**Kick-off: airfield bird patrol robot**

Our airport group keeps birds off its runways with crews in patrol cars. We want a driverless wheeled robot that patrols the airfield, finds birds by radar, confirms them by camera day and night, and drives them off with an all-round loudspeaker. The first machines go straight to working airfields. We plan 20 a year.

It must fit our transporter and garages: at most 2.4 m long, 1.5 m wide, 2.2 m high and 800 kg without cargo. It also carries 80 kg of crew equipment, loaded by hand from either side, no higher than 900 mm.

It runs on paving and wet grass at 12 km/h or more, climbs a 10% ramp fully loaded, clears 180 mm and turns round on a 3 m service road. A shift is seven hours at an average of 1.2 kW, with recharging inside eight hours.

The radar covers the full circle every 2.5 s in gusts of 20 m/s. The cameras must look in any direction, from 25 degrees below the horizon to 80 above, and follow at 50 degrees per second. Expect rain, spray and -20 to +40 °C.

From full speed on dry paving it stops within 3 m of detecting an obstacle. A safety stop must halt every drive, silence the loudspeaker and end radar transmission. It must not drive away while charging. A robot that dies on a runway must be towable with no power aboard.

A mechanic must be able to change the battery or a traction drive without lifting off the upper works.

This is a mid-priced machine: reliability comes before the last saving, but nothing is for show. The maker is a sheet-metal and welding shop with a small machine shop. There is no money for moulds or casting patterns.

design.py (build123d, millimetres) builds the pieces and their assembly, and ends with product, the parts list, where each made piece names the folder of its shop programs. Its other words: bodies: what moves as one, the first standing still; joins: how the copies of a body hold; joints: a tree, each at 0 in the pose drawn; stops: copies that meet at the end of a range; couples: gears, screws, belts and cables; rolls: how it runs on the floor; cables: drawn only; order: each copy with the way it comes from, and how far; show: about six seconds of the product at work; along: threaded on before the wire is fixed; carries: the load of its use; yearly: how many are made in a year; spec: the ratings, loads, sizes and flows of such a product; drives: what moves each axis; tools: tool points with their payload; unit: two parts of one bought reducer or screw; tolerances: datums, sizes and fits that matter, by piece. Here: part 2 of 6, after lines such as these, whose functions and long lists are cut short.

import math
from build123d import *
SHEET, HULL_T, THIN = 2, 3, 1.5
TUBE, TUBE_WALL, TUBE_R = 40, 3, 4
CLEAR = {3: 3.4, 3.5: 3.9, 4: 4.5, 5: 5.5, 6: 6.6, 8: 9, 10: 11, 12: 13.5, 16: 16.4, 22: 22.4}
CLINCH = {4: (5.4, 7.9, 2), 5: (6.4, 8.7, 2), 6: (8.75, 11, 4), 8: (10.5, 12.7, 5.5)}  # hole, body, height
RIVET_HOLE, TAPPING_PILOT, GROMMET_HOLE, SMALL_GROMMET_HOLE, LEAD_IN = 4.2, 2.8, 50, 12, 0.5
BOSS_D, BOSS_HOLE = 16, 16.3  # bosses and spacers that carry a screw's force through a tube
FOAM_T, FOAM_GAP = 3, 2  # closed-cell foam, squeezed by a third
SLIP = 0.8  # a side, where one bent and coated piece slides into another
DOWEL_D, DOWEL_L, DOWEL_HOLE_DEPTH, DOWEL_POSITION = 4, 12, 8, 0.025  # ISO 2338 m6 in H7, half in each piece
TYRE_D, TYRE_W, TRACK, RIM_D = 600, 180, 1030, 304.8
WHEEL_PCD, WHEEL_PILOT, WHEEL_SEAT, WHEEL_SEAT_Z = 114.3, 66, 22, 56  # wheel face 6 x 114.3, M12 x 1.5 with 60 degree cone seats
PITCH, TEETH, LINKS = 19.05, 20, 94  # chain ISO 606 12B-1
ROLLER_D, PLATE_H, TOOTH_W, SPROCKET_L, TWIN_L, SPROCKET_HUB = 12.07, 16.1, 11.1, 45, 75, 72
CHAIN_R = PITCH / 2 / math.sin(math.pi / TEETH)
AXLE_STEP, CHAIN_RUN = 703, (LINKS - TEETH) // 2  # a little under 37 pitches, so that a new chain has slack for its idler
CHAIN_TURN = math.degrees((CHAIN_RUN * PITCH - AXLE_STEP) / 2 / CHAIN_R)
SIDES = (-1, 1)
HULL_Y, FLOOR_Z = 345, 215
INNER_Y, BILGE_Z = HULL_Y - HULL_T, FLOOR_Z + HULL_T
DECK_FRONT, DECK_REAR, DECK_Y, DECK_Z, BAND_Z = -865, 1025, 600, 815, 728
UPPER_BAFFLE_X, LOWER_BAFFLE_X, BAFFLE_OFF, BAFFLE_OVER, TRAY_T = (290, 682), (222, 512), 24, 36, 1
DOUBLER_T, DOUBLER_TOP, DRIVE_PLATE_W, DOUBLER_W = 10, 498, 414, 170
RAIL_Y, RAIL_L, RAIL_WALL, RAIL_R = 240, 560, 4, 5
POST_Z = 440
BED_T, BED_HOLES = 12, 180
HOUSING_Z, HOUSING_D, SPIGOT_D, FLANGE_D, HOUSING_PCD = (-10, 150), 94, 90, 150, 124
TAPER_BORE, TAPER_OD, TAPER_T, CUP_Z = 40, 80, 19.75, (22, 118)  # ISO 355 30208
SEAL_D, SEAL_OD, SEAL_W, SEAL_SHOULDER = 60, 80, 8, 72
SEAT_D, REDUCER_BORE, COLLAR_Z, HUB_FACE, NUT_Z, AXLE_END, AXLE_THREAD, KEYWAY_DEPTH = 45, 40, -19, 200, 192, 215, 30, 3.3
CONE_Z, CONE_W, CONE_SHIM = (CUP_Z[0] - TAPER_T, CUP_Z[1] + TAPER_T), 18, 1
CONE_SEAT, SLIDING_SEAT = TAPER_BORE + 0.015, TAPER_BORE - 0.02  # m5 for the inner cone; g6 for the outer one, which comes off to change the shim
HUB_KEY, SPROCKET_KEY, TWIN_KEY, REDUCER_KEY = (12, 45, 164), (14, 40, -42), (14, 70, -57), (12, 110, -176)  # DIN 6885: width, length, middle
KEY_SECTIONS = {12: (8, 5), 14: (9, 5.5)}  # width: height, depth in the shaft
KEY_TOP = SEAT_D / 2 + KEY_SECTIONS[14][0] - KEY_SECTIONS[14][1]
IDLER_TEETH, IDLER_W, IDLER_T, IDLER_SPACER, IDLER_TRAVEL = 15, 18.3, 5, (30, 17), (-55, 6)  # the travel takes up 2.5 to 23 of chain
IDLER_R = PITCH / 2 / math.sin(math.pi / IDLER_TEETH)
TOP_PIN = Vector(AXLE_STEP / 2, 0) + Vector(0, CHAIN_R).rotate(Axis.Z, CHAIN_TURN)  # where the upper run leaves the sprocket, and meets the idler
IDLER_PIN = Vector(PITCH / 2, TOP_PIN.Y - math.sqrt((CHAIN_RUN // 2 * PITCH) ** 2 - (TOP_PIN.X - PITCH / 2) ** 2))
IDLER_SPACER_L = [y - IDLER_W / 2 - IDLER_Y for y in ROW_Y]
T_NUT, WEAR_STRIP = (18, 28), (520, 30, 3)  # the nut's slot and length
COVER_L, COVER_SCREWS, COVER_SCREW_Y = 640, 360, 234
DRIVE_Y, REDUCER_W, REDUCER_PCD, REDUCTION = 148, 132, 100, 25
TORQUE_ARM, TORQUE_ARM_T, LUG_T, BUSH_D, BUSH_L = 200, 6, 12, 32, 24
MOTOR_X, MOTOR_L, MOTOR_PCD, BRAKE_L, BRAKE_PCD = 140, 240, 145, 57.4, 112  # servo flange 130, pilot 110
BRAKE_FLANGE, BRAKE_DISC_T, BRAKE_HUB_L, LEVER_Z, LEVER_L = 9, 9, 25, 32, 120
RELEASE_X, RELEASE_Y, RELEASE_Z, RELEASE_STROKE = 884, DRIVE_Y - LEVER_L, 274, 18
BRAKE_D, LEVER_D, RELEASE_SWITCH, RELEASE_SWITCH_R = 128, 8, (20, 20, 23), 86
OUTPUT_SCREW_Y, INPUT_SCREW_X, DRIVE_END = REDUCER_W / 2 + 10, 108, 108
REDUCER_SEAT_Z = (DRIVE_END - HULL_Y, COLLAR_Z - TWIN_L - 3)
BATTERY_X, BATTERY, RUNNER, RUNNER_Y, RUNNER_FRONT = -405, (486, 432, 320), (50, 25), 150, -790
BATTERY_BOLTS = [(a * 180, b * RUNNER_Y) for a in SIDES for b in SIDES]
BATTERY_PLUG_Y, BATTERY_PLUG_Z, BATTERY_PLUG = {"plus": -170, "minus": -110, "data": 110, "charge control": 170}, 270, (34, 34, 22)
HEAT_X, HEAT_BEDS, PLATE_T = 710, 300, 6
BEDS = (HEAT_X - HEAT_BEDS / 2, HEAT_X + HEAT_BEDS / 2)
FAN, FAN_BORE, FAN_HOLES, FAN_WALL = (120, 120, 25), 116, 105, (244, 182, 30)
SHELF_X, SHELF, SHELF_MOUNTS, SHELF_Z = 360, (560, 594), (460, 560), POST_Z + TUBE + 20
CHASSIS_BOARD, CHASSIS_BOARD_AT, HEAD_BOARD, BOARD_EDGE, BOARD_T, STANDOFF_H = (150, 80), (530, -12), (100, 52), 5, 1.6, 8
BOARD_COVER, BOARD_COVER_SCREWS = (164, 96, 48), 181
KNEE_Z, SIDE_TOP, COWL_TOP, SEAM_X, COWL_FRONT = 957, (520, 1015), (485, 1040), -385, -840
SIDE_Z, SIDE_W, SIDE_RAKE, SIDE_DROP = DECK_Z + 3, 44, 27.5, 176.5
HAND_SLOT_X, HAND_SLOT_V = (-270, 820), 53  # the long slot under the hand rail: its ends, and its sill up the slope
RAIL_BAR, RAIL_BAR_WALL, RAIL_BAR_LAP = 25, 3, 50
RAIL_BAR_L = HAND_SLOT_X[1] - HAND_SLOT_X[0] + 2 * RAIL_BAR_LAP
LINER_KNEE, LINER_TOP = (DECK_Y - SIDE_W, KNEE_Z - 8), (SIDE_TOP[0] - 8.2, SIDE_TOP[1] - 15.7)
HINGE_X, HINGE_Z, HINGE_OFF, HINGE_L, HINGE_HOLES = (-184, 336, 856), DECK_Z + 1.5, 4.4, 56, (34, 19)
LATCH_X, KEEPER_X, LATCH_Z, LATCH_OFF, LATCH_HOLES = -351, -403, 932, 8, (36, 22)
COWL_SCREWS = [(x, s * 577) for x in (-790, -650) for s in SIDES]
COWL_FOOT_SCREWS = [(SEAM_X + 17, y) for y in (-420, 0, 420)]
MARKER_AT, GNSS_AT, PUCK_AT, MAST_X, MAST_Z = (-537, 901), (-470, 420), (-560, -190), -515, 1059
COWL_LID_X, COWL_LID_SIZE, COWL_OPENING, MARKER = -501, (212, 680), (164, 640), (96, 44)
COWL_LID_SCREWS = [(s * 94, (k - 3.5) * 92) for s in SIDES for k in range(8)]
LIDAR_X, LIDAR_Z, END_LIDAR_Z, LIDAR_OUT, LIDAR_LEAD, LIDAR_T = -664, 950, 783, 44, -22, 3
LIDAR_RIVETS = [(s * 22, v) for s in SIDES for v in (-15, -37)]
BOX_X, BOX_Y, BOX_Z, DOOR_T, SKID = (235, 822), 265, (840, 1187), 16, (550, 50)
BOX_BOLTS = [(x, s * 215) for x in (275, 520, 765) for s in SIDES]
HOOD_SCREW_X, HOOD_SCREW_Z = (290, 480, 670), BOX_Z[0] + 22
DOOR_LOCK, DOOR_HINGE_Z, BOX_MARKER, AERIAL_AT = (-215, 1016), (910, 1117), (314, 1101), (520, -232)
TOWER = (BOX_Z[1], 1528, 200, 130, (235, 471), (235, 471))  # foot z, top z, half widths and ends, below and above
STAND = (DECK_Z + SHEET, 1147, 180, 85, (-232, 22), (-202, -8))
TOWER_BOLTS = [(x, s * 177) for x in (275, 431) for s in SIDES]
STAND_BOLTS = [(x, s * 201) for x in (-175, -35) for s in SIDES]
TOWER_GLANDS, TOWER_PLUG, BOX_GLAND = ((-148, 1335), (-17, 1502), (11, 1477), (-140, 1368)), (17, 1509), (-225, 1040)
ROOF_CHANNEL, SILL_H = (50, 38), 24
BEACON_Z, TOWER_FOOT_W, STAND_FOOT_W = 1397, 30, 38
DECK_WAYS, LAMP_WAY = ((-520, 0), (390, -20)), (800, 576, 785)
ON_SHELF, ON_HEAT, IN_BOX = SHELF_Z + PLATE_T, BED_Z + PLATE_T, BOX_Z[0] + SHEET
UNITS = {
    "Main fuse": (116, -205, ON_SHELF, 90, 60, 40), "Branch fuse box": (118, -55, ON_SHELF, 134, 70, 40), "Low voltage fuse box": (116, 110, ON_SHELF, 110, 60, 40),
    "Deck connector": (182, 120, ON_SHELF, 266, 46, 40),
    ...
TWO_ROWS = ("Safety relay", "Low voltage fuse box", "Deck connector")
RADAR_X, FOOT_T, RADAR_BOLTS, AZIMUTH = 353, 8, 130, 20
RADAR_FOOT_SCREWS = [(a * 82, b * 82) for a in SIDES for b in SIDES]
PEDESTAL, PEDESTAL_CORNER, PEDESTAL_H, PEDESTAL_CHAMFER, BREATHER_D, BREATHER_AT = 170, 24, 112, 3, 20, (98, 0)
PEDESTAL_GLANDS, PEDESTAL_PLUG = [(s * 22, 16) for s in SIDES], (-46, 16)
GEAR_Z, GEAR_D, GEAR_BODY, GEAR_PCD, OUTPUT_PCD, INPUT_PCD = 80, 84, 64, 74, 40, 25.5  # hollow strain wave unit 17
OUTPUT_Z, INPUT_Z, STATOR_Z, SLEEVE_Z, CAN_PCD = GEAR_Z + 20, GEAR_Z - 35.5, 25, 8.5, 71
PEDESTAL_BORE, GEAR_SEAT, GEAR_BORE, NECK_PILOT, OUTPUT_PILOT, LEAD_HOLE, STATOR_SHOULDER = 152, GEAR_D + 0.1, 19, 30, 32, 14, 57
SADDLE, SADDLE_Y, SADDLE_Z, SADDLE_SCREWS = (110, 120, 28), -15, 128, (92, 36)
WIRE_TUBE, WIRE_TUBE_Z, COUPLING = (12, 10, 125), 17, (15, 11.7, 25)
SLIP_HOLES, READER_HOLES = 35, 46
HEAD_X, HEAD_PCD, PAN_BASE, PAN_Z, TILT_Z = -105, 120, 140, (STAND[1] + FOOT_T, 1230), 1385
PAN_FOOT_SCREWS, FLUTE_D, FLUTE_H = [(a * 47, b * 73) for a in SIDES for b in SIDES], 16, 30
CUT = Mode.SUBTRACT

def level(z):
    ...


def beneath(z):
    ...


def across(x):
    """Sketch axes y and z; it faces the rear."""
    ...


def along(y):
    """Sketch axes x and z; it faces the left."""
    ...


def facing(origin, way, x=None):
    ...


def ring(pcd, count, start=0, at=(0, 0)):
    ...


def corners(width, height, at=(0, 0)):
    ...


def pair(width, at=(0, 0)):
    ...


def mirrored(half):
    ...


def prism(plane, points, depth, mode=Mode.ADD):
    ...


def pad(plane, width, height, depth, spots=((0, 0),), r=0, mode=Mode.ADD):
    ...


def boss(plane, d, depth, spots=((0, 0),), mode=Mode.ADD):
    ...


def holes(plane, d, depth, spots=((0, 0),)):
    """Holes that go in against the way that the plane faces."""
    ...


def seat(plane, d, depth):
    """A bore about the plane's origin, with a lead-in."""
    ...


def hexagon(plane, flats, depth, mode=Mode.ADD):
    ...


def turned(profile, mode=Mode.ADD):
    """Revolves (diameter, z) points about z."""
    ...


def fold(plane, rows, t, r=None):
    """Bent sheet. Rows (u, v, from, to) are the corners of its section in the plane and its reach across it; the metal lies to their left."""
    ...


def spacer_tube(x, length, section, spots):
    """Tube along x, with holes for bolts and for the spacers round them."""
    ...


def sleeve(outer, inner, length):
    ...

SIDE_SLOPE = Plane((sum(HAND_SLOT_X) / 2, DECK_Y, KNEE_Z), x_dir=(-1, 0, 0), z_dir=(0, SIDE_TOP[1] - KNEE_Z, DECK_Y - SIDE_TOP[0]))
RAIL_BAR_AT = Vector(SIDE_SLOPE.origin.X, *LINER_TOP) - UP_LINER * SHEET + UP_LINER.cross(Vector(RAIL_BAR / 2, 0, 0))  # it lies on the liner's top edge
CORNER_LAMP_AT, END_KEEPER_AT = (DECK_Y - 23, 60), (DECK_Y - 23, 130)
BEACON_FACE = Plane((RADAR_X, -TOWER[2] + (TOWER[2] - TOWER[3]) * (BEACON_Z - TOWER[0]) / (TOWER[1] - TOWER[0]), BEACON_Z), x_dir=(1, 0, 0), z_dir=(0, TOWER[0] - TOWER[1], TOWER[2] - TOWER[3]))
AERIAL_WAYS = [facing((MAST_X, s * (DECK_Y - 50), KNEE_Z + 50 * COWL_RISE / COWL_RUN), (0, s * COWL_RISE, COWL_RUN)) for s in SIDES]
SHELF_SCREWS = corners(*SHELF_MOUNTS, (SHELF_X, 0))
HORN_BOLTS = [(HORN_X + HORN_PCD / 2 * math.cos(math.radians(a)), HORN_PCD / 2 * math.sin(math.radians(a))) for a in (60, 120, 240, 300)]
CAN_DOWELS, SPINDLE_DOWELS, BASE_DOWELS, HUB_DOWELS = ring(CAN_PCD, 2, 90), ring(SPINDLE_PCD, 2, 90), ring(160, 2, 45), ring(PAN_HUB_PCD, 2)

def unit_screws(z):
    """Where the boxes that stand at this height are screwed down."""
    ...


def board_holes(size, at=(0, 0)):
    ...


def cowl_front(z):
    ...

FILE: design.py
def make_cowl():
    half = [(y, z, cowl_front(z), SEAM_X - 2) for y, z in ((DECK_Y - 38, DECK_Z), (DECK_Y, DECK_Z), (DECK_Y, KNEE_Z), COWL_TOP)]
    with BuildPart() as cowl:
        fold(Plane.YZ, mirrored(half), SHEET)
        holes(level(DECK_Z + SHEET), CLINCH[6][0], SHEET, COWL_SCREWS)
        holes(level(COWL_TOP[1]), CLEAR[16], SHEET, [(GNSS_AT[0], s * GNSS_AT[1]) for s in SIDES])
        pad(level(COWL_TOP[1]), *COWL_OPENING, -SHEET, [(COWL_LID_X, 0)], 10, CUT)
        holes(level(COWL_TOP[1]), CLINCH[5][0], SHEET, [(COWL_LID_X + x, y) for x, y in COWL_LID_SCREWS])
        for way in AERIAL_WAYS:
            holes(way, SMALL_GROMMET_HOLE, SHEET)
        holes(along(-DECK_Y), CLEAR[16], 2 * DECK_Y, [MARKER_AT])
        holes(along(-DECK_Y), SMALL_GROMMET_HOLE, 2 * DECK_Y, [(LIDAR_X, LIDAR_Z + LIDAR_LEAD)])
        holes(along(-DECK_Y), RIVET_HOLE, 2 * DECK_Y, [*((LIDAR_X + u, LIDAR_Z + v) for u, v in LIDAR_RIVETS), *((KEEPER_X, LATCH_Z + s * LATCH_HOLES[1] / 2) for s in SIDES)])
    return cowl.part


def cowl_lid_plate(t):
    pad(level(0), *COWL_LID_SIZE, t, r=10)
    holes(level(t), CLEAR[5], t, COWL_LID_SCREWS)


def make_cowl_lid():
    with BuildPart() as lid:
        cowl_lid_plate(SHEET)
        holes(level(SHEET), CLEAR[16], SHEET, [(PUCK_AT[0] - COWL_LID_X, PUCK_AT[1])])
    return lid.part


def make_cowl_gasket():
    with BuildPart() as gasket:
        cowl_lid_plate(FOAM_T)
        pad(level(0), *COWL_OPENING, FOAM_T, r=10, mode=CUT)
    return gasket.part


def cowl_section(low, gap):
    """Half of the room inside the cowl, up from the deck."""
    y = DECK_Y - SHEET
    return [(y - 40, low), (y - 40, 6), (y, 6), (y, KNEE_Z - DECK_Z - 1.2 - gap), (COWL_TOP[0] - 1, COWL_TOP[1] - DECK_Z - SHEET - gap)]


def make_cowl_front():
    with BuildPart() as plate:
        prism(level(0), mirrored([(y, z * math.sqrt(2)) for y, z in cowl_section(2, 0.5)]), -SHEET)
    return plate.part


def make_cowl_back():
    x, half = SEAM_X - 3, DECK_Y - 60
    with BuildPart() as plate:
        fold(Plane.XZ, [(x - SHEET, 30, -half, half), (x - SHEET, 0, -half, half), (x + 34, 0, -half, half)], SHEET)
        prism(across(x), mirrored(cowl_section(5, 0.5)[2:]), -SHEET)
        holes(level(SHEET), CLEAR[6], SHEET, COWL_FOOT_SCREWS)
    return plate.part


def make_aerial_bracket():
    foot = KNEE_Z + 12 * (COWL_TOP[1] - KNEE_Z) / (DECK_Y - COWL_TOP[0])
    with BuildPart() as bracket:
        fold(Plane.YZ, [(y, z, -33, 33) for y, z in ((DECK_Y - 10, foot), (DECK_Y - 10, MAST_Z), (COWL_TOP[0] + 2, MAST_Z), (COWL_TOP[0] + 2, COWL_TOP[1] - 1.4))], SHEET)
        holes(level(MAST_Z), CLEAR[16], SHEET, [(0, DECK_Y - 50)])
    return bracket.part


def side_end(z):
    return DECK_REAR - 3 - (z - SIDE_Z) * math.tan(math.radians(SIDE_RAKE))


def make_right_drop_side():
    lip = Vector(SIDE_TOP) + Vector(KNEE_Z - SIDE_TOP[1], SIDE_TOP[0] - DECK_Y).normalized() * 18.5
    line = [(DECK_Y - SIDE_W, SIDE_Z), (DECK_Y, SIDE_Z), (DECK_Y, KNEE_Z), SIDE_TOP, (lip.X, lip.Y)]
    rail, run = SIDE_SLOPE.to_local_coords(RAIL_BAR_AT), math.dist(*line[2:4])
    rail_seat = rail.Y - math.sqrt((RAIL_BAR / 2) ** 2 - (rail.Z + SHEET) ** 2)
    with BuildPart() as board:
        fold(Plane.YZ, [(y, z, SEAM_X + 2, side_end(z)) for y, z in line], SHEET)
        pad(SIDE_SLOPE, HAND_SLOT_X[1] - HAND_SLOT_X[0], run, -RAIL_BAR, [(0, HAND_SLOT_V + run / 2)], 5, CUT)
        pad(SIDE_SLOPE, RAIL_BAR_L + 2 * SHEET + 1, run, -RAIL_BAR, [(0, rail_seat + run / 2)], mode=CUT)
        spots = [spot for x in HINGE_X for spot in pair(HINGE_HOLES[0], (x, HINGE_Z + HINGE_HOLES[1]))]
        holes(along(DECK_Y - SHEET), RIVET_HOLE, SHEET, [*spots, *corners(*LATCH_HOLES, (LATCH_X, LATCH_Z))])
        holes(level(SIDE_Z + SHEET), 24, SHEET, [LAMP_WAY[:2]])  # lamp lead and drain
    return board.part


def make_left_drop_side():
    return mirror(make_right_drop_side(), Plane.YZ)


def make_right_liner():
    """Closes the drop side to a box section, so that one latch holds its whole length."""
    line = [(DECK_Y - SIDE_W, SIDE_Z), LINER_KNEE, LINER_TOP]
    (front, rear), low, sill = HAND_SLOT_X, KNEE_Z - 12, SIDE_SLOPE.from_local_coords((0, HAND_SLOT_V, -SHEET)).Z - 0.1
    with BuildPart() as liner:
        fold(Plane.YZ, [(y, z, SEAM_X + 2, side_end(z)) for y, z in line], THIN)
        prism(along(DECK_Y), [(front, low), (rear, low), (rear, SIDE_TOP[1]), (front, SIDE_TOP[1])], 100, CUT)  # along the slot it runs straight up to the slot's edge
        prism(along(DECK_Y - SIDE_W), [(front + 2, low), (rear - 2, low), (rear - 2, sill), (front + 2, sill)], THIN)
    return liner.part


def make_left_liner():
    return mirror(make_right_liner(), Plane.YZ)


def make_rail_bar():
    """The hand rail: a tube whose ends lie between skin and liner, welded to both."""
    return sleeve(RAIL_BAR, RAIL_BAR - 2 * RAIL_BAR_WALL, RAIL_BAR_L)


def make_rail_cap():  # keeps rain out of the hand rail
    with BuildPart() as cap:
        boss(level(0), RAIL_BAR, SHEET)
    return cap.part


def make_side_cap():
    y, knee, top = DECK_Y - SHEET, KNEE_Z - SIDE_Z, SIDE_TOP[1] - SIDE_Z
    edge = [(DECK_Y - SIDE_W, 3.2), (y - 2, 3.2), (y, 5.5), (y, knee - 2), (SIDE_TOP[0] + 2, top - 4.6), (SIDE_TOP[0] - 7, top - 16.5), (DECK_Y - SIDE_W, knee - 7.5)]
    with BuildPart() as cap:
        prism(level(SHEET / 2), [(u, v / math.cos(math.radians(SIDE_RAKE))) for u, v in edge], -SHEET)
        holes(level(SHEET / 2), CLEAR[16], SHEET, [CORNER_LAMP_AT])
        holes(level(SHEET / 2), RIVET_HOLE, SHEET, pair(LATCH_HOLES[1], END_KEEPER_AT))
    return cap.part


def make_lidar_bracket():
    """Hangs on a wall at z = 0, with its top at y = 0."""
    with BuildPart() as bracket:
        fold(Plane.YZ, [(-46, 0, -33, 33), (0, 0, -33, 33), (0, LIDAR_OUT + 35, -33, 33)], LIDAR_T)
        holes(level(LIDAR_T), RIVET_HOLE, LIDAR_T, LIDAR_RIVETS)
        holes(level(LIDAR_T), SMALL_GROMMET_HOLE + 7, LIDAR_T, [(0, LIDAR_LEAD)])
        holes(along(-LIDAR_T), CLEAR[4], LIDAR_T, pair(48, (0, LIDAR_OUT)))
    return bracket.part


# Equipment box, tower and stand
def make_skid():
    return spacer_tube(BOX_BOLTS[2][0], SKID[0], (SKID[1], BOX_Z[0] - DECK_Z), [(x, 0) for x, _ in BOX_BOLTS[::2]])


def make_skid_spacer():  # in the skids and the battery's runners
    return sleeve(BOSS_D, CLEAR[8], BOX_Z[0] - DECK_Z - SHEET)


def make_box_floor():  # a tray that the hood overlaps all round
    y, front, rear, low = BOX_Y - SHEET - SLIP, BOX_X[0] + SHEET + SLIP, BOX_X[1] - SHEET - SLIP, BOX_Z[0]
    with BuildPart() as floor:
        fold(Plane.YZ, mirrored([(-y, z, front + 5, rear - 5) for z in (low + 36, low)]), SHEET)
        fold(Plane.XZ, [(x, z, 5 - y, y - 5) for x, z in ((front, low + SILL_H), (front, low), (rear, low), (rear, low + SILL_H))], SHEET)
        holes(level(IN_BOX), CLEAR[8], SHEET, BOX_BOLTS)
        holes(level(IN_BOX), GROMMET_HOLE, SHEET, DECK_WAYS[1:])
        holes(level(IN_BOX), CLINCH[4][0], SHEET, unit_screws(IN_BOX))
        holes(along(-y), CLINCH[6][0], 2 * y, [(x, HOOD_SCREW_Z) for x in HOOD_SCREW_X])
    return floor.part


def make_box_front():
    """Welded all round, as are the hood's rear corners: it keeps the rain out and braces the roof."""
    with BuildPart() as plate:
        prism(level(0), mirrored([(BOX_Y - SHEET, BOX_Z[0]), (BOX_Y - SHEET, BOX_Z[1] - SHEET, SHEET)]), SHEET)
        holes(level(SHEET), CLEAR[16], SHEET, [BOX_GLAND])
    return plate.part


def make_box_sill():  # closes the door frame
    with BuildPart() as strip:
        pad(level(0), 2 * (BOX_Y - SILL_H), SILL_H, -SHEET, [(0, BOX_Z[0] + SILL_H / 2)])
    return strip.part


def make_roof_channel():  # carries the bolts of tower and loudspeaker out to the hood's walls
    (width, depth), reach = ROOF_CHANNEL, BOX_Y - SHEET
    with BuildPart() as channel:
        fold(Plane.XZ, mirrored([(width / 2, z, -reach, reach) for z in (-depth, 0)]), SHEET)
        pad(level(0), width, 6, -6, [(0, s * reach) for s in SIDES], mode=CUT)  # clears the hood's bends
        holes(level(0), CLEAR[8], SHEET, [(0, y) for _, y in TOWER_BOLTS[:2] + HORN_BOLTS[1:3]])
    return channel.part


def make_box_hood():
    (front, rear), (low, high) = BOX_X, BOX_Z
    with BuildPart() as hood:
        fold(Plane.YZ, mirrored([(BOX_Y, z, front, rear - 5) for z in (low, high)]), SHEET)
        fold(Plane.XZ, [(x, z, 5 - BOX_Y, BOX_Y - 5) for x, z in ((rear, high - SILL_H), (rear, high), (rear - 30, high))], SHEET)  # door frame
        fold(Plane.XY, [(x, y, low, high - SILL_H - 0.5) for x, y in ((rear - 30, -BOX_Y), (rear, -BOX_Y), (rear, SILL_H - BOX_Y))], SHEET)
        fold(Plane.XY, [(x, y, low, high - SILL_H - 0.5) for x, y in ((rear, BOX_Y - SILL_H), (rear, BOX_Y), (rear - 30, BOX_Y))], SHEET)
        holes(along(-BOX_Y), CLEAR[6], 2 * BOX_Y, [(x, HOOD_SCREW_Z) for x in HOOD_SCREW_X])
        holes(along(-BOX_Y), CLEAR[16], SHEET, [BOX_MARKER])
        holes(level(high), CLEAR[8], SHEET, [*TOWER_BOLTS, *HORN_BOLTS])
        holes(level(high), CLEAR[16], SHEET, [AERIAL_AT])
        holes(level(high), GROMMET_HOLE, SHEET, [(RADAR_X, 0)])
    return hood.part


def make_box_door():
    back, face, low, high, edge = BOX_X[1] + 1, BOX_X[1] + DOOR_T, BOX_Z[0] + 2, BOX_Z[1] - 4, 2 * THIN + 0.5  # it swings 4 under the loudspeaker's base
    with BuildPart() as door:
        fold(Plane.XZ, [(x, z, edge - BOX_Y, BOX_Y - edge) for x, z in ((back, low), (face, low), (face, high), (back, high))], THIN)
        fold(Plane.XY, [(x, y, low + edge, high - edge) for x, y in ((back, -BOX_Y), (face, -BOX_Y), (face, BOX_Y), (back, BOX_Y))], THIN)
        holes(across(face), CLEAR[16], THIN, [DOOR_LOCK])
    return door.part


def make_door_seal():  # all round the frame, squeezed by 15%
    middle, height = [(0, sum(BOX_Z) / 2 - 1)], BOX_Z[1] - BOX_Z[0] - 16
    with BuildPart() as seal:
        pad(across(BOX_X[1] - 1.5), 2 * BOX_Y - 16, height, 17, middle)
        pad(across(BOX_X[1] - 1.5), 2 * BOX_Y - 40, height - 24, 17, middle, mode=CUT)
    return seal.part


def trestle_plate(sizes):
    """The plate that is welded into an end of the tower or the stand."""
    low, high, wide, narrow, below, above = sizes
    lean, stretch = (wide - narrow) / (high - low), math.hypot(1, (above[0] - below[0]) / (high - low))
    inner = lambda z: wide - lean * z - SHEET * math.hypot(1, lean)
    top = high - low - SHEET
    prism(level(0), mirrored([(inner(0), 0, 3), (inner(top), top * stretch, 3)]), -SHEET)


def make_tower():
    low, high, wide, narrow, below, above = TOWER
    with BuildPart() as tower:
        fold(Plane.YZ, mirrored([(wide - 0.4 * (wide - narrow) / (high - low), low + 0.4, *below), (narrow, high, *above)]), SHEET)
        holes(level(TOWER[1]), CLEAR[8], SHEET, corners(RADAR_BOLTS, RADAR_BOLTS, (RADAR_X, 0)))
        holes(level(TOWER[1]), CLINCH[6][0], SHEET, [(RADAR_X + x, y) for x, y in RADAR_FOOT_SCREWS])
        holes(level(TOWER[1]), 130, SHEET, [(RADAR_X, 0)])
        holes(BEACON_FACE, CLEAR[22], SHEET)
    return tower.part


def make_tower_foot():
    with BuildPart() as bar:
        pad(level(0), TOWER[4][1] - TOWER[4][0] - 2 * SHEET - 2, TOWER_FOOT_W, FOOT_T)
        holes(level(FOOT_T), 8, FOOT_T, [(x - RADAR_X, 0) for x, _ in TOWER_BOLTS[::2]])
    return bar.part


def make_tower_front():
    with BuildPart() as plate:
        trestle_plate(TOWER)
    return plate.part


def make_tower_back():
    with BuildPart() as plate:
        trestle_plate(TOWER)
        holes(level(0), CLEAR[16], SHEET, [(y, z - TOWER[0]) for y, z in (*TOWER_GLANDS, TOWER_PLUG)])
    return plate.part


def make_stand_leg():
    low, high, wide, narrow, *ends = STAND
    below, above = ([x - HEAD_X for x in end] for end in ends)
    shoulder = narrow + SHEET * (wide - narrow) / (high - low)
    with BuildPart() as leg:
        fold(Plane.YZ, [(wide + STAND_FOOT_W, low, *below), (wide, low, *below), (shoulder, high - SHEET, *above)], SHEET)
        holes(level(low), CLEAR[8], SHEET, [(x - HEAD_X, y) for x, y in STAND_BOLTS[1::2]])
    return leg.part


def make_stand_top():
    with BuildPart() as top:
        pad(level(0), STAND[5][1] - STAND[5][0], 2 * STAND[3] + SHEET, -SHEET, r=2)
        holes(level(0), CLEAR[8], SHEET, ring(HEAD_PCD, 4, 45))
        holes(level(0), CLINCH[5][0], SHEET, PAN_FOOT_SCREWS)
        holes(level(0), 96, SHEET)
    return top.part


def make_stand_plate():
    with BuildPart() as plate:
        trestle_plate(STAND)
    return plate.part


# Wheels and axle cartridges; z runs outward along the axle
def make_tyre():
    r, bead, w = TYRE_D / 2, RIM_D / 2, TYRE_W / 2
    with BuildPart() as tyre:
        with BuildSketch(Plane.XZ):
            with BuildLine():
                for s in SIDES:
                    Polyline((bead + 14, s * 54), (bead, s * 54), (bead, s * 66), (bead + 14, s * 66), (bead + 14, s * 73))
                    ThreePointArc((bead + 14, s * 73), (r - 72, s * w), (r - 28, s * (w - 6)))
                    ThreePointArc((r - 28, s * (w - 6)), (r - 12, s * (w - 15)), (r - 4, s * (w - 32)))
                    ThreePointArc((bead + 14, s * 54), (r - 72, s * (w - 10)), (r - 18, s * (w - 34)))
                ThreePointArc((r - 4, 32 - w), (r, 0), (r - 4, w - 32))
                Line((r - 18, 34 - w), (r - 18, w - 34))
            make_face()
            with Locations(*[(r, z) for z in (-48, -17, 17, 48)]):
                Rectangle(16, 6, mode=CUT)
        revolve(axis=Axis.Z)
        for z, start in ((48, 0), (-79, 0), (17, 5), (-48, 5)):  # cross grooves
            with BuildSketch(level(z)):
                with PolarLocations(r, 36, start):
                    Rectangle(14 if start else 26, 4)
        extrude(amount=31, mode=CUT)
    return tyre.part


def make_rim():
    face = HULL_Y + HUB_FACE - TRACK / 2
    with BuildPart() as rim:
        turned([(0, 72), (60, 72, 5), (66, 56), (146, 56), (156, 68, 3), (284, 62), (296, 72), (RIM_D + 26, 72), (RIM_D + 26, 66), (RIM_D, 66), (RIM_D, -66), (RIM_D + 26, -66), (RIM_D + 26, -72),
                (RIM_D - 10, -72), (RIM_D - 10, 46), (170, 46), (150, face), (WHEEL_PILOT + 0.1, face), (WHEEL_PILOT + 0.1, 50), (54, 54), (54, 68), (0, 68)])
        for k in range(6):  # forked spokes
            spoke = level(75).rotated((0, 0, 60 * k))
            prism(spoke, [(86, -15, 9), (135, -37, 5), (140, 0, 100), (135, 37, 5), (86, 15, 9)], -40, CUT)
            prism(spoke.rotated((0, 0, 30)), [(98, 0, 4), (139, -19, 4), (139, 19, 4)], -40, CUT)
        with Locations(level(WHEEL_SEAT_Z)), Locations(*ring(WHEEL_PCD, 6)):
            CounterSinkHole(CLEAR[12] / 2, WHEEL_SEAT / 2, WHEEL_SEAT_Z - face, 60)
    return rim.part


def make_wheel_bolt():
    cone = (WHEEL_SEAT - 12) / 2 / math.tan(math.radians(30))
    with BuildPart() as bolt:
        turned([(0, -40), (12, -40), (12, -cone), (WHEEL_SEAT, 0), (WHEEL_SEAT, 2), (0, 2)])
        hexagon(level(2), 17, 9)
        turned([(0, 11), (16, 11), (16, 17, 5.5), (0, 17)])
    return bolt.part


def make_bearing_housing():
    (inner, outer), spigot = HOUSING_Z, SPIGOT_D - 0.06
    with BuildPart() as housing:
        turned([(TAPER_OD + 2, inner), (spigot - 2, inner), (spigot, inner + 1), (spigot, DOUBLER_T), (FLANGE_D, DOUBLER_T), (FLANGE_D, DOUBLER_T + 10), (HOUSING_D + 6, DOUBLER_T + 10),
                (HOUSING_D, DOUBLER_T + 13), (HOUSING_D, outer - 1), (HOUSING_D - 2, outer), (TAPER_OD + 2, outer), (TAPER_OD, outer - 1), (TAPER_OD, CUP_Z[1]), (72, CUP_Z[1]),
                (72, CUP_Z[0]), (TAPER_OD, CUP_Z[0]), (TAPER_OD, inner + 1)])
        holes(level(DOUBLER_T + 10), CLEAR[10], 10, ring(HOUSING_PCD, 6))
    return housing.part


def keyway(d, key, sides=SIDES):
    width, length, z = key
    for s in sides:
        pad(Plane((0, s * d / 2, z), x_dir=(0, 0, 1), z_dir=(0, s, 0)), length, width, -KEY_SECTIONS[width][1], r=width / 2, mode=CUT)


def axle(inner_end, key):
    """Hub and sprocket each have two opposite keys."""
    step = CONE_Z[0] + CONE_W + 1
    turned([*inner_end, (SEAT_D - 0.02, COLLAR_Z), (SEAL_D - 2, COLLAR_Z), (SEAL_D, COLLAR_Z + 1), (SEAL_D, -1), (52, CONE_Z[0]), (CONE_SEAT, CONE_Z[0]), (CONE_SEAT, step), (SLIDING_SEAT, step + 0.5),
            (SLIDING_SEAT, NUT_Z - 3), (TAPER_BORE - 2, NUT_Z - 2), (AXLE_THREAD, NUT_Z - 2), (AXLE_THREAD, AXLE_END - 1.5), (AXLE_THREAD - 3, AXLE_END), (0, AXLE_END)])  # M30 x 1.5
    keyway(TAPER_BORE, HUB_KEY)
    keyway(SEAT_D, key)


def make_end_axle():
    end = COLLAR_Z - SPROCKET_L - 2
    with BuildPart() as shaft:
        axle([(0, end), (SEAT_D - 2, end), (SEAT_D - 0.02, end + 1)], SPROCKET_KEY)
    return shaft.part


def make_drive_axle():
    end, step = REDUCER_SEAT_Z
    with BuildPart() as shaft:
        axle([(0, end), (REDUCER_BORE - 2, end), (REDUCER_BORE - 0.02, end + 1), (REDUCER_BORE - 0.02, step), (SEAT_D - 0.02, step + 2)], TWIN_KEY)
        keyway(REDUCER_BORE, REDUCER_KEY, [1])
    return shaft.part


def make_cone_spacer():
    return sleeve(48, TAPER_BORE + 1, CONE_Z[1] - CONE_Z[0] - 2 * CONE_W - CONE_SHIM)


def make_cone_shim():  # the end play is gauged with a trial shim, then the shims are made up (0.8 to 1.9) to leave 0.02 to 0.12
    return sleeve(50, TAPER_BORE + 0.1, CONE_SHIM)


def make_wheel_hub():
    back = CONE_Z[1]
    with BuildPart() as hub:
        turned([(TAPER_BORE + 2, back), (52, back), (SEAL_D, back + 3), (SEAL_D, HUB_FACE - 19), (SEAL_D + 10, HUB_FACE - 14), (144, HUB_FACE - 14), (144, HUB_FACE), (WHEEL_PILOT, HUB_FACE),
                (WHEEL_PILOT, HUB_FACE + 5), (WHEEL_PILOT - 2, HUB_FACE + 6), (57, HUB_FACE + 6), (57, NUT_Z), (TAPER_BORE, NUT_Z), (TAPER_BORE, back + 1)])
        pad(level(back), HUB_KEY[0], TAPER_BORE + 2 * KEYWAY_DEPTH, NUT_Z - back, mode=CUT)
        holes(level(HUB_FACE), 12, 14, ring(WHEEL_PCD, 6))
    return hub.part


def make_taper_cup():
    with BuildPart() as cup:
        turned([(65, 0), (TAPER_OD, 0, 1.5), (TAPER_OD, 16), (73, 16)])
    return cup.part


def make_taper_cone():
    """Inner ring and the envelope of its rollers."""
    with BuildPart() as cone:
        turned([(TAPER_BORE, TAPER_T - 18), (52, TAPER_T - 18), (52, 4), (66.9, 4), (72.4, 15), (58, 17), (58, TAPER_T), (TAPER_BORE, TAPER_T, 1.5)])
    return cone.part


def lip_seal(d, outer, width):
    with BuildPart() as seal:
        turned([(d + 3, 0), (outer - 1, 0), (outer, 0.8), (outer, width), (outer - 4, width), (outer - 4, 2.2), (d + 5, 2.2), (d + 5, width - 0.5), (d + 3, width - 0.5), (d, width - 2), (d, width - 2.5), (d + 3, 2.2)])
    return seal.part


def make_shaft_seal():
    return lip_seal(SEAL_D, SEAL_OD, SEAL_W)


def make_key(key):
    with BuildPart() as part:
        pad(Plane((0, 0, key[2]), x_dir=(0, 0, 1), z_dir=(0, 1, 0)), key[1], key[0], KEY_SECTIONS[key[0]][0], r=key[0] / 2)
    return part.part


def make_axle_nut():
    with BuildPart() as nut:
        boss(level(0), 54, 4)
        hexagon(level(4), 41, 16)
        holes(level(20), 30, 20)
        holes(level(3), 31, 3)
    return nut.part


def chain_teeth(z, radius, count, turn):
    with BuildSketch(level(z - TOOTH_W / 2)) as plate:
        Circle(radius + 4)
        with PolarLocations(radius, count, turn):
            Circle(ROLLER_D / 2 + 0.06, mode=CUT)
            Polygon((-2.2, -5.6), (6, -9), (6, 9), (-2.2, 5.6), align=None, mode=CUT)
    extrude(plate.sketch, TOOTH_W)


def sprocket(rows, length):
    with BuildPart() as wheel:
        for s in rows:
            chain_teeth(s * (SPROCKET_L - TOOTH_W) / 2, CHAIN_R, TEETH, s * CHAIN_TURN * (1 if len(rows) > 1 else -1))
        boss(level(SPROCKET_L / 2), SPROCKET_HUB, -length)
        holes(level(SPROCKET_L / 2), SEAT_D, length)
        pad(level(SPROCKET_L / 2), SPROCKET_KEY[0], 2 * KEY_TOP + 0.6, -length, mode=CUT)
        holes(along(0), 8, SPROCKET_HUB / 2)
    return wheel.part


def make_sprocket():
    return sprocket([1], SPROCKET_L)


def make_twin_sprocket():
    return sprocket(SIDES, TWIN_L)

def make_chain():
    run = CHAIN_RUN // 2
    half = [*(((k + 0.5) * PITCH, -CHAIN_R) for k in range(run)), *ring(2 * CHAIN_R, TEETH, CHAIN_TURN - 90, (AXLE_STEP / 2, 0))[:TEETH // 2],
            *(tuple(TOP_PIN + (IDLER_PIN - TOP_PIN) * k / run)[:2] for k in range(run + 1))]
    pins = [Vector(pin) for pin in mirrored(half)]
    edges = {s: [] for s in SIDES}
    for before, pin, after in zip(pins[-1:] + pins, pins, pins[1:] + pins[:1]):  # waisted plates
        for s in SIDES:
            for middle, way, high in ((pin, after - before, PLATE_H), ((pin + after) / 2, after - pin, PLATE_H - 4)):
                point = middle + way.normalized().cross(Vector(0, 0, s)) * high / 2
                edges[s].append((point.X, point.Y))
    with BuildPart() as chain:
        for z in (-9.7, 5.9):
            prism(level(z), edges[1], 3.8)
            prism(level(z), edges[-1], 3.8, CUT)
        boss(level(-5.9), ROLLER_D, 11.8, [(p.X, p.Y) for p in pins])
    return chain.part


def make_idler_sprocket():
    with BuildPart() as wheel:
        chain_teeth(0, IDLER_R, IDLER_TEETH, 180 / IDLER_TEETH - 90)
        boss(level(-6), 40, 12)
        holes(level(6), 24.8, 12)
    return wheel.part


def make_long_idler_spacer():
    return sleeve(*IDLER_SPACER, IDLER_SPACER_L[0])


def make_short_idler_spacer():
    return sleeve(*IDLER_SPACER, IDLER_SPACER_L[1])


def make_idler_nut():  # its neck slides in the bracket's slot, so the idler is set with one spanner from outside
    with BuildPart() as nut:
        pad(level(0), T_NUT[1], T_NUT[1], -10)
        pad(level(0), T_NUT[0] - 0.4, T_NUT[1], IDLER_T - 1, r=3)
        holes(level(IDLER_T), 16, IDLER_T + 10)
    return nut.part


def make_idler_plate():  # under the bolt's head: shuts the hull's slot against fingers and spray at every setting
    with BuildPart() as plate:
        pad(level(0), IDLER_SPACER[0], IDLER_SPACER[0] - 2 * IDLER_TRAVEL[0] + 2 * IDLER_TRAVEL[1], HULL_T, r=10)
        holes(level(HULL_T), IDLER_SPACER[1], HULL_T)
    return plate.part


def make_wear_strip():  # under the chain's lower run
    with BuildPart() as strip:
        pad(level(0), *WEAR_STRIP)
    return strip.part


def make_chain_cover():
    foot, wall, top = BILGE_Z + TUBE, RAIL_Y + 4, POST_Z - 12
    with BuildPart() as cover:
        fold(Plane.YZ, [(y, z, -COVER_L / 2, COVER_L / 2) for y, z in ((COVER_SCREW_Y - 6, foot), (wall, foot), (wall, top), (INNER_Y - 2, top))], THIN)
        holes(level(foot + THIN), CLEAR[4], THIN, pair(COVER_SCREWS, (0, COVER_SCREW_Y)))
    return cover.part


# Drive unit, about the middle axle, with the motor along x
def make_reducer_case():
    """It hangs on the axle, and only its torque arm holds it to the hull."""
    with BuildPart() as case:
        prism(along(64), mirrored([(76, -68, 40), (76, 82, 40)]), 128)
        boss(along(REDUCER_W / 2), REDUCER_PCD + 24, REDUCER_W)
        boss(across(70), 88, MOTOR_X - 86)
        pad(across(MOTOR_X), 130, 130, -16, r=10)
        holes(along(-70), 60.2, 140)
        holes(along(20), 122, 15)
        for s in SIDES:
            holes(facing((0, s * REDUCER_W / 2, 0), (0, s, 0)), 10, 22, ring(REDUCER_PCD, 4, 45))
        holes(level(44), 10, 30, [(INPUT_SCREW_X, 0)])
        holes(across(MOTOR_X), 40.2, MOTOR_X)
        holes(across(MOTOR_X), 110, 5)
        holes(across(MOTOR_X), 8, 16, ring(MOTOR_PCD, 4, 45))
    return case.part


def make_torque_arm():
    with BuildPart() as arm:
        prism(level(0), mirrored([(54, -54, 18), (54, 54, 18), (20, TORQUE_ARM + 22, 14)]), TORQUE_ARM_T)
        holes(level(TORQUE_ARM_T), 66, TORQUE_ARM_T)
        holes(level(TORQUE_ARM_T), CLEAR[10], TORQUE_ARM_T, ring(REDUCER_PCD, 4, 45))
        pad(level(0).rotated((0, 0, 90)), 17, 12.5, TORQUE_ARM_T, [(TORQUE_ARM, 0)], 6.25, CUT)  # the slot takes up the weldment's error
    return arm.part


def make_torque_bush():
    with BuildPart() as bush:
        boss(level(2 - BUSH_L / 2), BUSH_D, BUSH_L - 4)
        boss(level(-BUSH_L / 2), 22, BUSH_L)
        holes(level(BUSH_L / 2), 12.1, BUSH_L)
    return bush.part


def make_reducer_output():
    end = OUTPUT_SCREW_Y + 8
    with BuildPart() as shaft:
        boss(along(end), 60, 2 * end)
        boss(along(34.8), 120, 14.6)  # crown wheel
        holes(along(-end), REDUCER_BORE, 2 * end)
        pad(along(end), REDUCER_KEY[0], 2 * KEYWAY_DEPTH, 2 * end, [(0, REDUCER_BORE / 2)], mode=CUT)
        holes(across(0), 8, 30, pair(2 * OUTPUT_SCREW_Y))
    return shaft.part


def make_reducer_input():
    with BuildPart() as shaft:
        boss(across(30.5), 40, MOTOR_X - 36.5)
        holes(across(MOTOR_X), 22, 58)
        pad(across(MOTOR_X), 6, 13.8, -58, [(0, 6.9)], mode=CUT)
        holes(level(20), 5, 7, [(INPUT_SCREW_X, 0)])
    return shaft.part


def make_drive_motor():
    rear = MOTOR_X + MOTOR_L
    with BuildPart() as case:
        pad(across(MOTOR_X), 130, 130, 12, r=10)
        boss(across(MOTOR_X), 109.96, -4)
        prism(across(MOTOR_X + 12), mirrored([(26, -65), (65, -26), (65, 26), (26, 65)]), MOTOR_L - 12)
        pad(level(65), 80, 50, 38, [(rear - 60, 0)], 6)
        holes(across(MOTOR_X + 12), CLEAR[8], 12, ring(MOTOR_PCD, 4, 45))
        holes(across(rear), 30.2, MOTOR_L + 4)
        holes(across(rear - 44), 71, MOTOR_L - 88)
        holes(across(rear), 6, 16, ring(BRAKE_PCD, 3, 90))
    return case.part


def make_drive_motor_shaft():
    rear = MOTOR_X + MOTOR_L
    with BuildPart() as shaft:
        boss(across(MOTOR_X - 55), 22, 55)
        boss(across(MOTOR_X - 4), 30, MOTOR_L + 4)
        boss(across(MOTOR_X + 45), 70, MOTOR_L - 90)  # rotor
        boss(across(rear), 20, BRAKE_L + 20)
        pad(across(MOTOR_X - 52), 6, 6, 40, [(0, 10.5)])  # keys
        pad(across(rear), 6, 6, BRAKE_HUB_L - 3, [(0, 9.5)])
        with BuildSketch(across(rear + BRAKE_HUB_L)):  # groove for DIN 471 20 x 1.2
            Circle(11)
            Circle(9.5, mode=CUT)
        extrude(amount=1.3, mode=CUT)
    return shaft.part


def make_brake():
    """The disc runs between the steel flange and the armature."""
    armature = BRAKE_FLANGE + BRAKE_DISC_T + 0.4
    with BuildPart() as body:
        turned([(50, 0), (BRAKE_D, 0), (BRAKE_D, BRAKE_FLANGE), (50, BRAKE_FLANGE)])
        boss(level(0), 10, armature, ring(BRAKE_PCD, 3, 90))
        turned([(38, armature), (BRAKE_D, armature), (BRAKE_D, BRAKE_L, 2), (38, BRAKE_L)])
        for s in SIDES:  # the release lever's pivots
            boss(facing((0, s * 62, LEVER_Z), (0, s, 0)), 10, 4.6)
            boss(facing((0, s * 62, LEVER_Z), (0, s, 0)), 6, 10)
        holes(level(BRAKE_L), 6.4, BRAKE_L, ring(BRAKE_PCD, 3, 90))
        holes(level(BRAKE_L), 4, 10, pair(72))
    return body.part


def make_brake_lever():
    with BuildPart() as lever:
        with BuildSketch(level(-6)):
            Circle(71)
            Circle(67, mode=CUT)
            Rectangle(71, 142, align=(Align.MAX, Align.CENTER), mode=CUT)
            with Locations((0, -69), (0, 69)):
                Rectangle(12, 4.4)
        extrude(amount=12)
        boss(across(69), LEVER_D, LEVER_L - 63)
        holes(along(-72), 6.1, 144)
    return lever.part


def make_release_switch():
    """On the brake's flange. The lever at rest holds its plunger in and its contact shut."""
    with BuildPart() as switch:
        pad(level(-LEVER_Z), RELEASE_SWITCH_R, RELEASE_SWITCH[1], BRAKE_FLANGE, [(RELEASE_SWITCH_R / 2, 0)])
        boss(level(-LEVER_Z), BRAKE_D, BRAKE_FLANGE, mode=CUT)
        pad(level(-LEVER_Z), *RELEASE_SWITCH, [(RELEASE_SWITCH_R, 0)], 2)
        boss(level(-LEVER_Z), 5, LEVER_Z - LEVER_D / 2, [(RELEASE_SWITCH_R, 0)])
    return switch.part


def make_brake_hub():
    with BuildPart() as hub:
        boss(level(0), 29, 1)
        hexagon(level(1), 30, BRAKE_HUB_L - 1)
        holes(level(BRAKE_HUB_L), 20, BRAKE_HUB_L)
        pad(level(0), 6, 5.6, BRAKE_HUB_L, [(0, 10)], mode=CUT)
    return hub.part


def make_brake_disc():
    """It slides on its hub."""
    with BuildPart() as disc:
        boss(level(BRAKE_FLANGE + 0.2), 98, BRAKE_DISC_T)
        hexagon(level(0), 30.06, BRAKE_HUB_L, CUT)
    return disc.part


def make_brake_circlip():
    with BuildPart() as clip:
        boss(level(0), 23.1, 1.2, [(0, 0.5)])
        pad(level(0), 11.6, 6, 1.2, [(0, -10.3)], 1.5)
        holes(level(1.2), 19, 1.2)
        pad(level(0), 3.6, 8, 1.2, [(0, -11)], mode=CUT)
        holes(level(1.2), 2, 1.2, pair(7.6, (0, -11)))
    return clip.part


def make_release_guide():
    with BuildPart() as guide:
        neck(16)
        hexagon(level(0), 22, 5)
        holes(level(5), 8.2, 17)
    return guide.part


def make_release_handle():
    with BuildPart() as handle:
        boss(level(-32), 8, 37.2)
        boss(level(5.2), 9, 14)
        boss(along(20), 10, 40, [(0, 20)])
    return handle.part


def make_motor_encoder():
    with BuildPart() as case:
        pad(level(0), 84, 16, 3, r=8)
        turned([(20.4, 0), (58, 0), (58, 30, 3), (0, 30), (0, 22), (20.4, 22)])
        holes(level(3), 20.4, 3)
        holes(level(3), CLEAR[4], 3, pair(72))
    return case.part


# Battery and electrics
def make_battery():
    """Its plugs and its handle face the nose hatch."""
    front = across(-BATTERY[0] / 2)
    with BuildPart() as pack:
        pad(level(0), *BATTERY, r=10)
        pad(front, *BATTERY_PLUG[:2], -BATTERY_PLUG[2], [(y, BATTERY_PLUG_Z) for y in BATTERY_PLUG_Y.values()], 5)
        pad(front, 260, 14, -50, [(0, BATTERY[2] / 2)], 5)
        pad(front, 232, 14, -36, [(0, BATTERY[2] / 2)], mode=CUT)
        boss(level(0), 8, 16, BATTERY_BOLTS, CUT)
    return pack.part


def make_heat_plate():
    with BuildPart() as plate:
        pad(level(0), HEAT_BEDS + 44, 2 * RAIL_Y - TUBE - 2, PLATE_T, [(HEAT_X, 0)], 6)
        holes(level(PLATE_T), CLEAR[10], PLATE_T, corners(HEAT_BEDS, BED_HOLES, (HEAT_X, 0)))
        holes(level(PLATE_T), 4, PLATE_T, unit_screws(ON_HEAT))
    return plate.part


def make_release_bracket():
    """Holds the brakes' release handles behind the tail hatch."""
    half = BED_HOLES / 2 + 18
    with BuildPart() as bracket:
        fold(Plane.XZ, [(x, z, -half, half) for x, z in ((BEDS[1] - 18, ON_HEAT), (RELEASE_X, ON_HEAT), (RELEASE_X, RELEASE_Z + 20))], HULL_T)
        holes(level(ON_HEAT + HULL_T), CLEAR[10], HULL_T, ring(BED_HOLES, 2, 90, (BEDS[1], 0)))
        holes(across(RELEASE_X), CLEAR[16], HULL_T, pair(2 * RELEASE_Y, (0, RELEASE_Z)))
    return bracket.part


def make_fan_wall():
    """A tray, welded all round over one field of louvres, so that its fan can only blow out of the hull."""
    x, y, depth, edge = FAN_WALL[0] / 2, FAN_WALL[1] / 2, FAN_WALL[2], 2 * TRAY_T + 0.5
    with BuildPart() as wall:
        fold(Plane.XZ, mirrored([(x, z, edge - y, y - edge) for z in (-depth, 0)]), TRAY_T)
        fold(Plane.YZ, mirrored([(y, z, edge - x, x - edge) for z in (-depth, 0)]), TRAY_T)
        holes(level(0), FAN_BORE, TRAY_T)
        holes(level(0), CLINCH[4][0], TRAY_T, corners(FAN_HOLES, FAN_HOLES))
    return wall.part


def make_fan():
    """It blows toward -z."""
    inlet = level(FAN[2])
    with BuildPart() as fan:
        pad(level(0), *FAN, r=6)
        holes(inlet, FAN_BORE, FAN[2])
        boss(level(0), 44, 23)
        for turn in (0, 90):
            pad(level(0).rotated((0, 0, turn)), FAN_BORE + 2, 5, 3)
        with Locations(*[Rot(0, 0, 360 * k / 7) * Pos(37, 0, 14) * Rot(35, 0, 0) for k in range(7)]):
            Box(37, 22, 1.5)
        holes(inlet, CLEAR[4], FAN[2], corners(FAN_HOLES, FAN_HOLES))
    return fan.part


def make_shelf():
    with BuildPart() as plate:
        pad(level(0), *SHELF, PLATE_T, [(SHELF_X, 0)], 10)
        holes(level(PLATE_T), CLEAR[6], PLATE_T, SHELF_SCREWS)
        holes(level(PLATE_T), 4, PLATE_T, unit_screws(ON_SHELF) + pair(BOARD_COVER_SCREWS, CHASSIS_BOARD_AT))
        holes(level(PLATE_T), 3, PLATE_T, board_holes(CHASSIS_BOARD, CHASSIS_BOARD_AT))
    return plate.part


def make_shelf_mount():
    with BuildPart() as mount:
        turned([(0, -18), (6, -18), (6, 0), (25, 0), (25, 20), (6, 20), (6, 12), (0, 12)])
    return mount.part


def unit_ports(name):
    """The keyed sockets along the top of a bought box."""
    count = int(UNITS[name][3] // 22)
    return [((k - (count - 1) / 2) * 22, y) for y in ((-11, 11) if name in TWO_ROWS else (0,)) for k in range(count)]


def make_unit(name):
    length, width, height = UNITS[name][3:]
    with BuildPart() as case:
        pad(level(0), length + 28, min(width, 60), 3, r=4)
        pad(level(0), length, width, height, r=4)
        if width > 95:  # cooling ribs
            pad(level(height), length, 5, -8, [(0, s * y) for y in range(20, int(width / 2) - 5, 10) for s in SIDES], mode=CUT)
        pad(level(height), 17, 18, 10, unit_ports(name))
        holes(level(3), CLEAR[4], 3, pair(length + 14))
    return case.part


def board(size):
    with BuildPart() as card:
        pad(level(0), *size, BOARD_T)
        holes(level(BOARD_T), 3.2, BOARD_T, board_holes(size))
    return card.part


def make_chassis_board():
    return board(CHASSIS_BOARD)


def make_board_cover():
    """Keeps drips off the lacquered chassis board; the leads leave by its open sides."""
    (length, width, height), tip = BOARD_COVER, BOARD_COVER_SCREWS / 2 + 6
    with BuildPart() as cover:
        fold(Plane.XZ, mirrored([(x, z, -width / 2, width / 2) for x, z in ((tip, THIN), (length / 2, THIN), (length / 2, height))]), THIN)
        holes(level(THIN), CLEAR[4], THIN, pair(BOARD_COVER_SCREWS))
    return cover.part


def make_head_board():
    return board(HEAD_BOARD)


# Radar turntable and panel
def slip_ring_seat():
    holes(level(0), 20, FOOT_T)
    holes(level(0), 4, FOOT_T, pair(SLIP_HOLES))


def make_radar_foot():
    with BuildPart() as foot:
        pad(level(0), PEDESTAL + 20, PEDESTAL + 20, -FOOT_T, r=12)
        slip_ring_seat()
        holes(level(0), CLEAR[8], FOOT_T, corners(RADAR_BOLTS, RADAR_BOLTS))
        holes(level(0), CLEAR[4], FOOT_T, ring(CAN_PCD, 4, 45))
        holes(level(0), CLEAR[3], FOOT_T, ring(READER_HOLES, 2, 90))
        holes(level(0), CLEAR[6], FOOT_T, RADAR_FOOT_SCREWS)
        holes(level(0), DOWEL_D, FOOT_T, CAN_DOWELS)
    return foot.part


def make_radar_pedestal():
    half, short = PEDESTAL / 2, PEDESTAL / 2 - PEDESTAL_CORNER
    with BuildPart() as pedestal:
        prism(level(0), mirrored([(short, -half, 6), (half, -short, 6), (half, short, 6), (short, half, 6)]), PEDESTAL_H)
        chamfer(pedestal.faces().sort_by(Axis.Z)[-1].edges(), PEDESTAL_CHAMFER)
        boss(level(0), PEDESTAL_BORE, GEAR_Z + 3, mode=CUT)
        seat(beneath(GEAR_Z + 3), GEAR_SEAT, OUTPUT_Z - GEAR_Z - 2)  # centres on the reducer's flange
        holes(level(PEDESTAL_H), SEAL_SHOULDER, 20)
        seat(level(PEDESTAL_H), SEAL_OD, SEAL_W)
        boss(level(0), 8, 20, corners(RADAR_BOLTS, RADAR_BOLTS), CUT)
        holes(across(half), 16, 36, [*PEDESTAL_GLANDS, PEDESTAL_PLUG])
    return pedestal.part


def make_radar_motor_housing():
    with BuildPart() as housing:
        turned([(STATOR_SHOULDER, 0), (GEAR_D - 1, 0), (GEAR_D, 0.5), (GEAR_D, GEAR_Z), (GEAR_BODY + 1, GEAR_Z), (GEAR_BODY, GEAR_Z - 0.5), (GEAR_BODY, GEAR_Z - 30), (60.05, GEAR_Z - 33), (60.05, STATOR_Z), (STATOR_SHOULDER, STATOR_Z)])
        holes(level(GEAR_Z), 3, 10, ring(GEAR_PCD, 12))
        boss(level(0), 4, 10, ring(CAN_PCD, 4, 45), CUT)
        boss(level(0), DOWEL_D, DOWEL_HOLE_DEPTH, CAN_DOWELS, CUT)
        holes(across(-20), LEAD_HOLE, 30, [(0, 14)])
    return housing.part


def make_radar_gear_case():
    with BuildPart() as case:
        turned([(24.6, -28.5), (GEAR_BODY - 0.02, -28.5), (GEAR_BODY - 0.02, 0), (GEAR_D, 0), (GEAR_D, 7), (GEAR_BODY, 7), (GEAR_BODY, 19), (54.2, 19), (54.2, 2), (24.6, 2)])
        holes(level(7), 3.5, 7, ring(GEAR_PCD, 12))
    return case.part


def make_radar_gear_output():
    with BuildPart() as disc:
        turned([(24.6, 2.2), (54, 2.2), (54, 20), (OUTPUT_PILOT, 20), (OUTPUT_PILOT, 16.5), (24.6, 16.5)])
        holes(level(20), 3, 4.5, ring(OUTPUT_PCD, 12))
    return disc.part


def make_radar_gear_input():
    low = INPUT_Z - GEAR_Z
    with BuildPart() as shaft:
        turned([(GEAR_BORE, low), (32, low), (32, -28.9), (24, -28.9), (24, 21), (GEAR_BORE, 21)])
        boss(level(low), 3, 4.5, ring(INPUT_PCD, 6), CUT)
    return shaft.part


def make_radar_stator():
    with BuildPart() as stator:
        turned([(43, 0), (45.6, 0), (45.6, -4.5, 1.3), (56.4, -4.5, 1.3), (56.4, 0), (60, 0), (60, 10), (56.4, 10), (56.4, 14.5, 1.3), (45.6, 14.5, 1.3), (45.6, 10), (43, 10)])
    return stator.part


def make_rotor_sleeve():
    with BuildPart() as shaft:
        turned([(GEAR_BORE, SLEEVE_Z), (32, SLEEVE_Z), (32.96, SLEEVE_Z + 0.5), (32.96, STATOR_Z + 12), (38, STATOR_Z + 12), (38, INPUT_Z + 3), (32.03, INPUT_Z + 3), (32.03, INPUT_Z), (GEAR_BORE, INPUT_Z)])
        holes(level(INPUT_Z), CLEAR[3], INPUT_Z - SLEEVE_Z, ring(INPUT_PCD, 6))
    return shaft.part


def make_encoder_reader():
    with BuildPart() as reader:
        turned([(36, 0), (55, 0), (55, 8.5), (36, 8.5)])
        boss(level(0), 3, 6, ring(READER_HOLES, 2, 90), CUT)
    return reader.part


def make_slip_ring():
    with BuildPart() as capsule:
        pad(level(0), SLIP_HOLES + 11, 24, -3, r=12)
        boss(level(0), 22, -36)
        holes(level(0), 12.2, 30)
        holes(level(0), CLEAR[4], 3, pair(SLIP_HOLES))
    return capsule.part


def make_slip_ring_rotor():
    with BuildPart() as rotor:
        boss(level(-29.8), WIRE_TUBE[0] - 0.05, 50)
    return rotor.part


def make_wire_tube():
    return sleeve(*WIRE_TUBE)


def make_slip_ring_coupling():  # pushed onto rotor and wire tube: it turns the rotor without a side load, and pulls off
    return sleeve(*COUPLING)


def make_radar_neck():
    with BuildPart() as neck:
        turned([(26, OUTPUT_Z - 3), (OUTPUT_PILOT - 1, OUTPUT_Z - 3), (OUTPUT_PILOT - 0.03, OUTPUT_Z - 2.5), (OUTPUT_PILOT - 0.03, OUTPUT_Z),
                (SEAL_D - 3, OUTPUT_Z), (SEAL_D, OUTPUT_Z + 3), (SEAL_D, SADDLE_Z), (NECK_PILOT - 0.05, SADDLE_Z), (NECK_PILOT - 0.05, SADDLE_Z + 2.5), (NECK_PILOT - 1, SADDLE_Z + 3),
                (WIRE_TUBE[0] + 0.1, SADDLE_Z + 3), (WIRE_TUBE[0] + 0.1, OUTPUT_Z + 2), (26, OUTPUT_Z + 2)])
        holes(level(SADDLE_Z), CLEAR[3], SADDLE_Z - OUTPUT_Z, ring(OUTPUT_PCD, 12))
    return neck.part
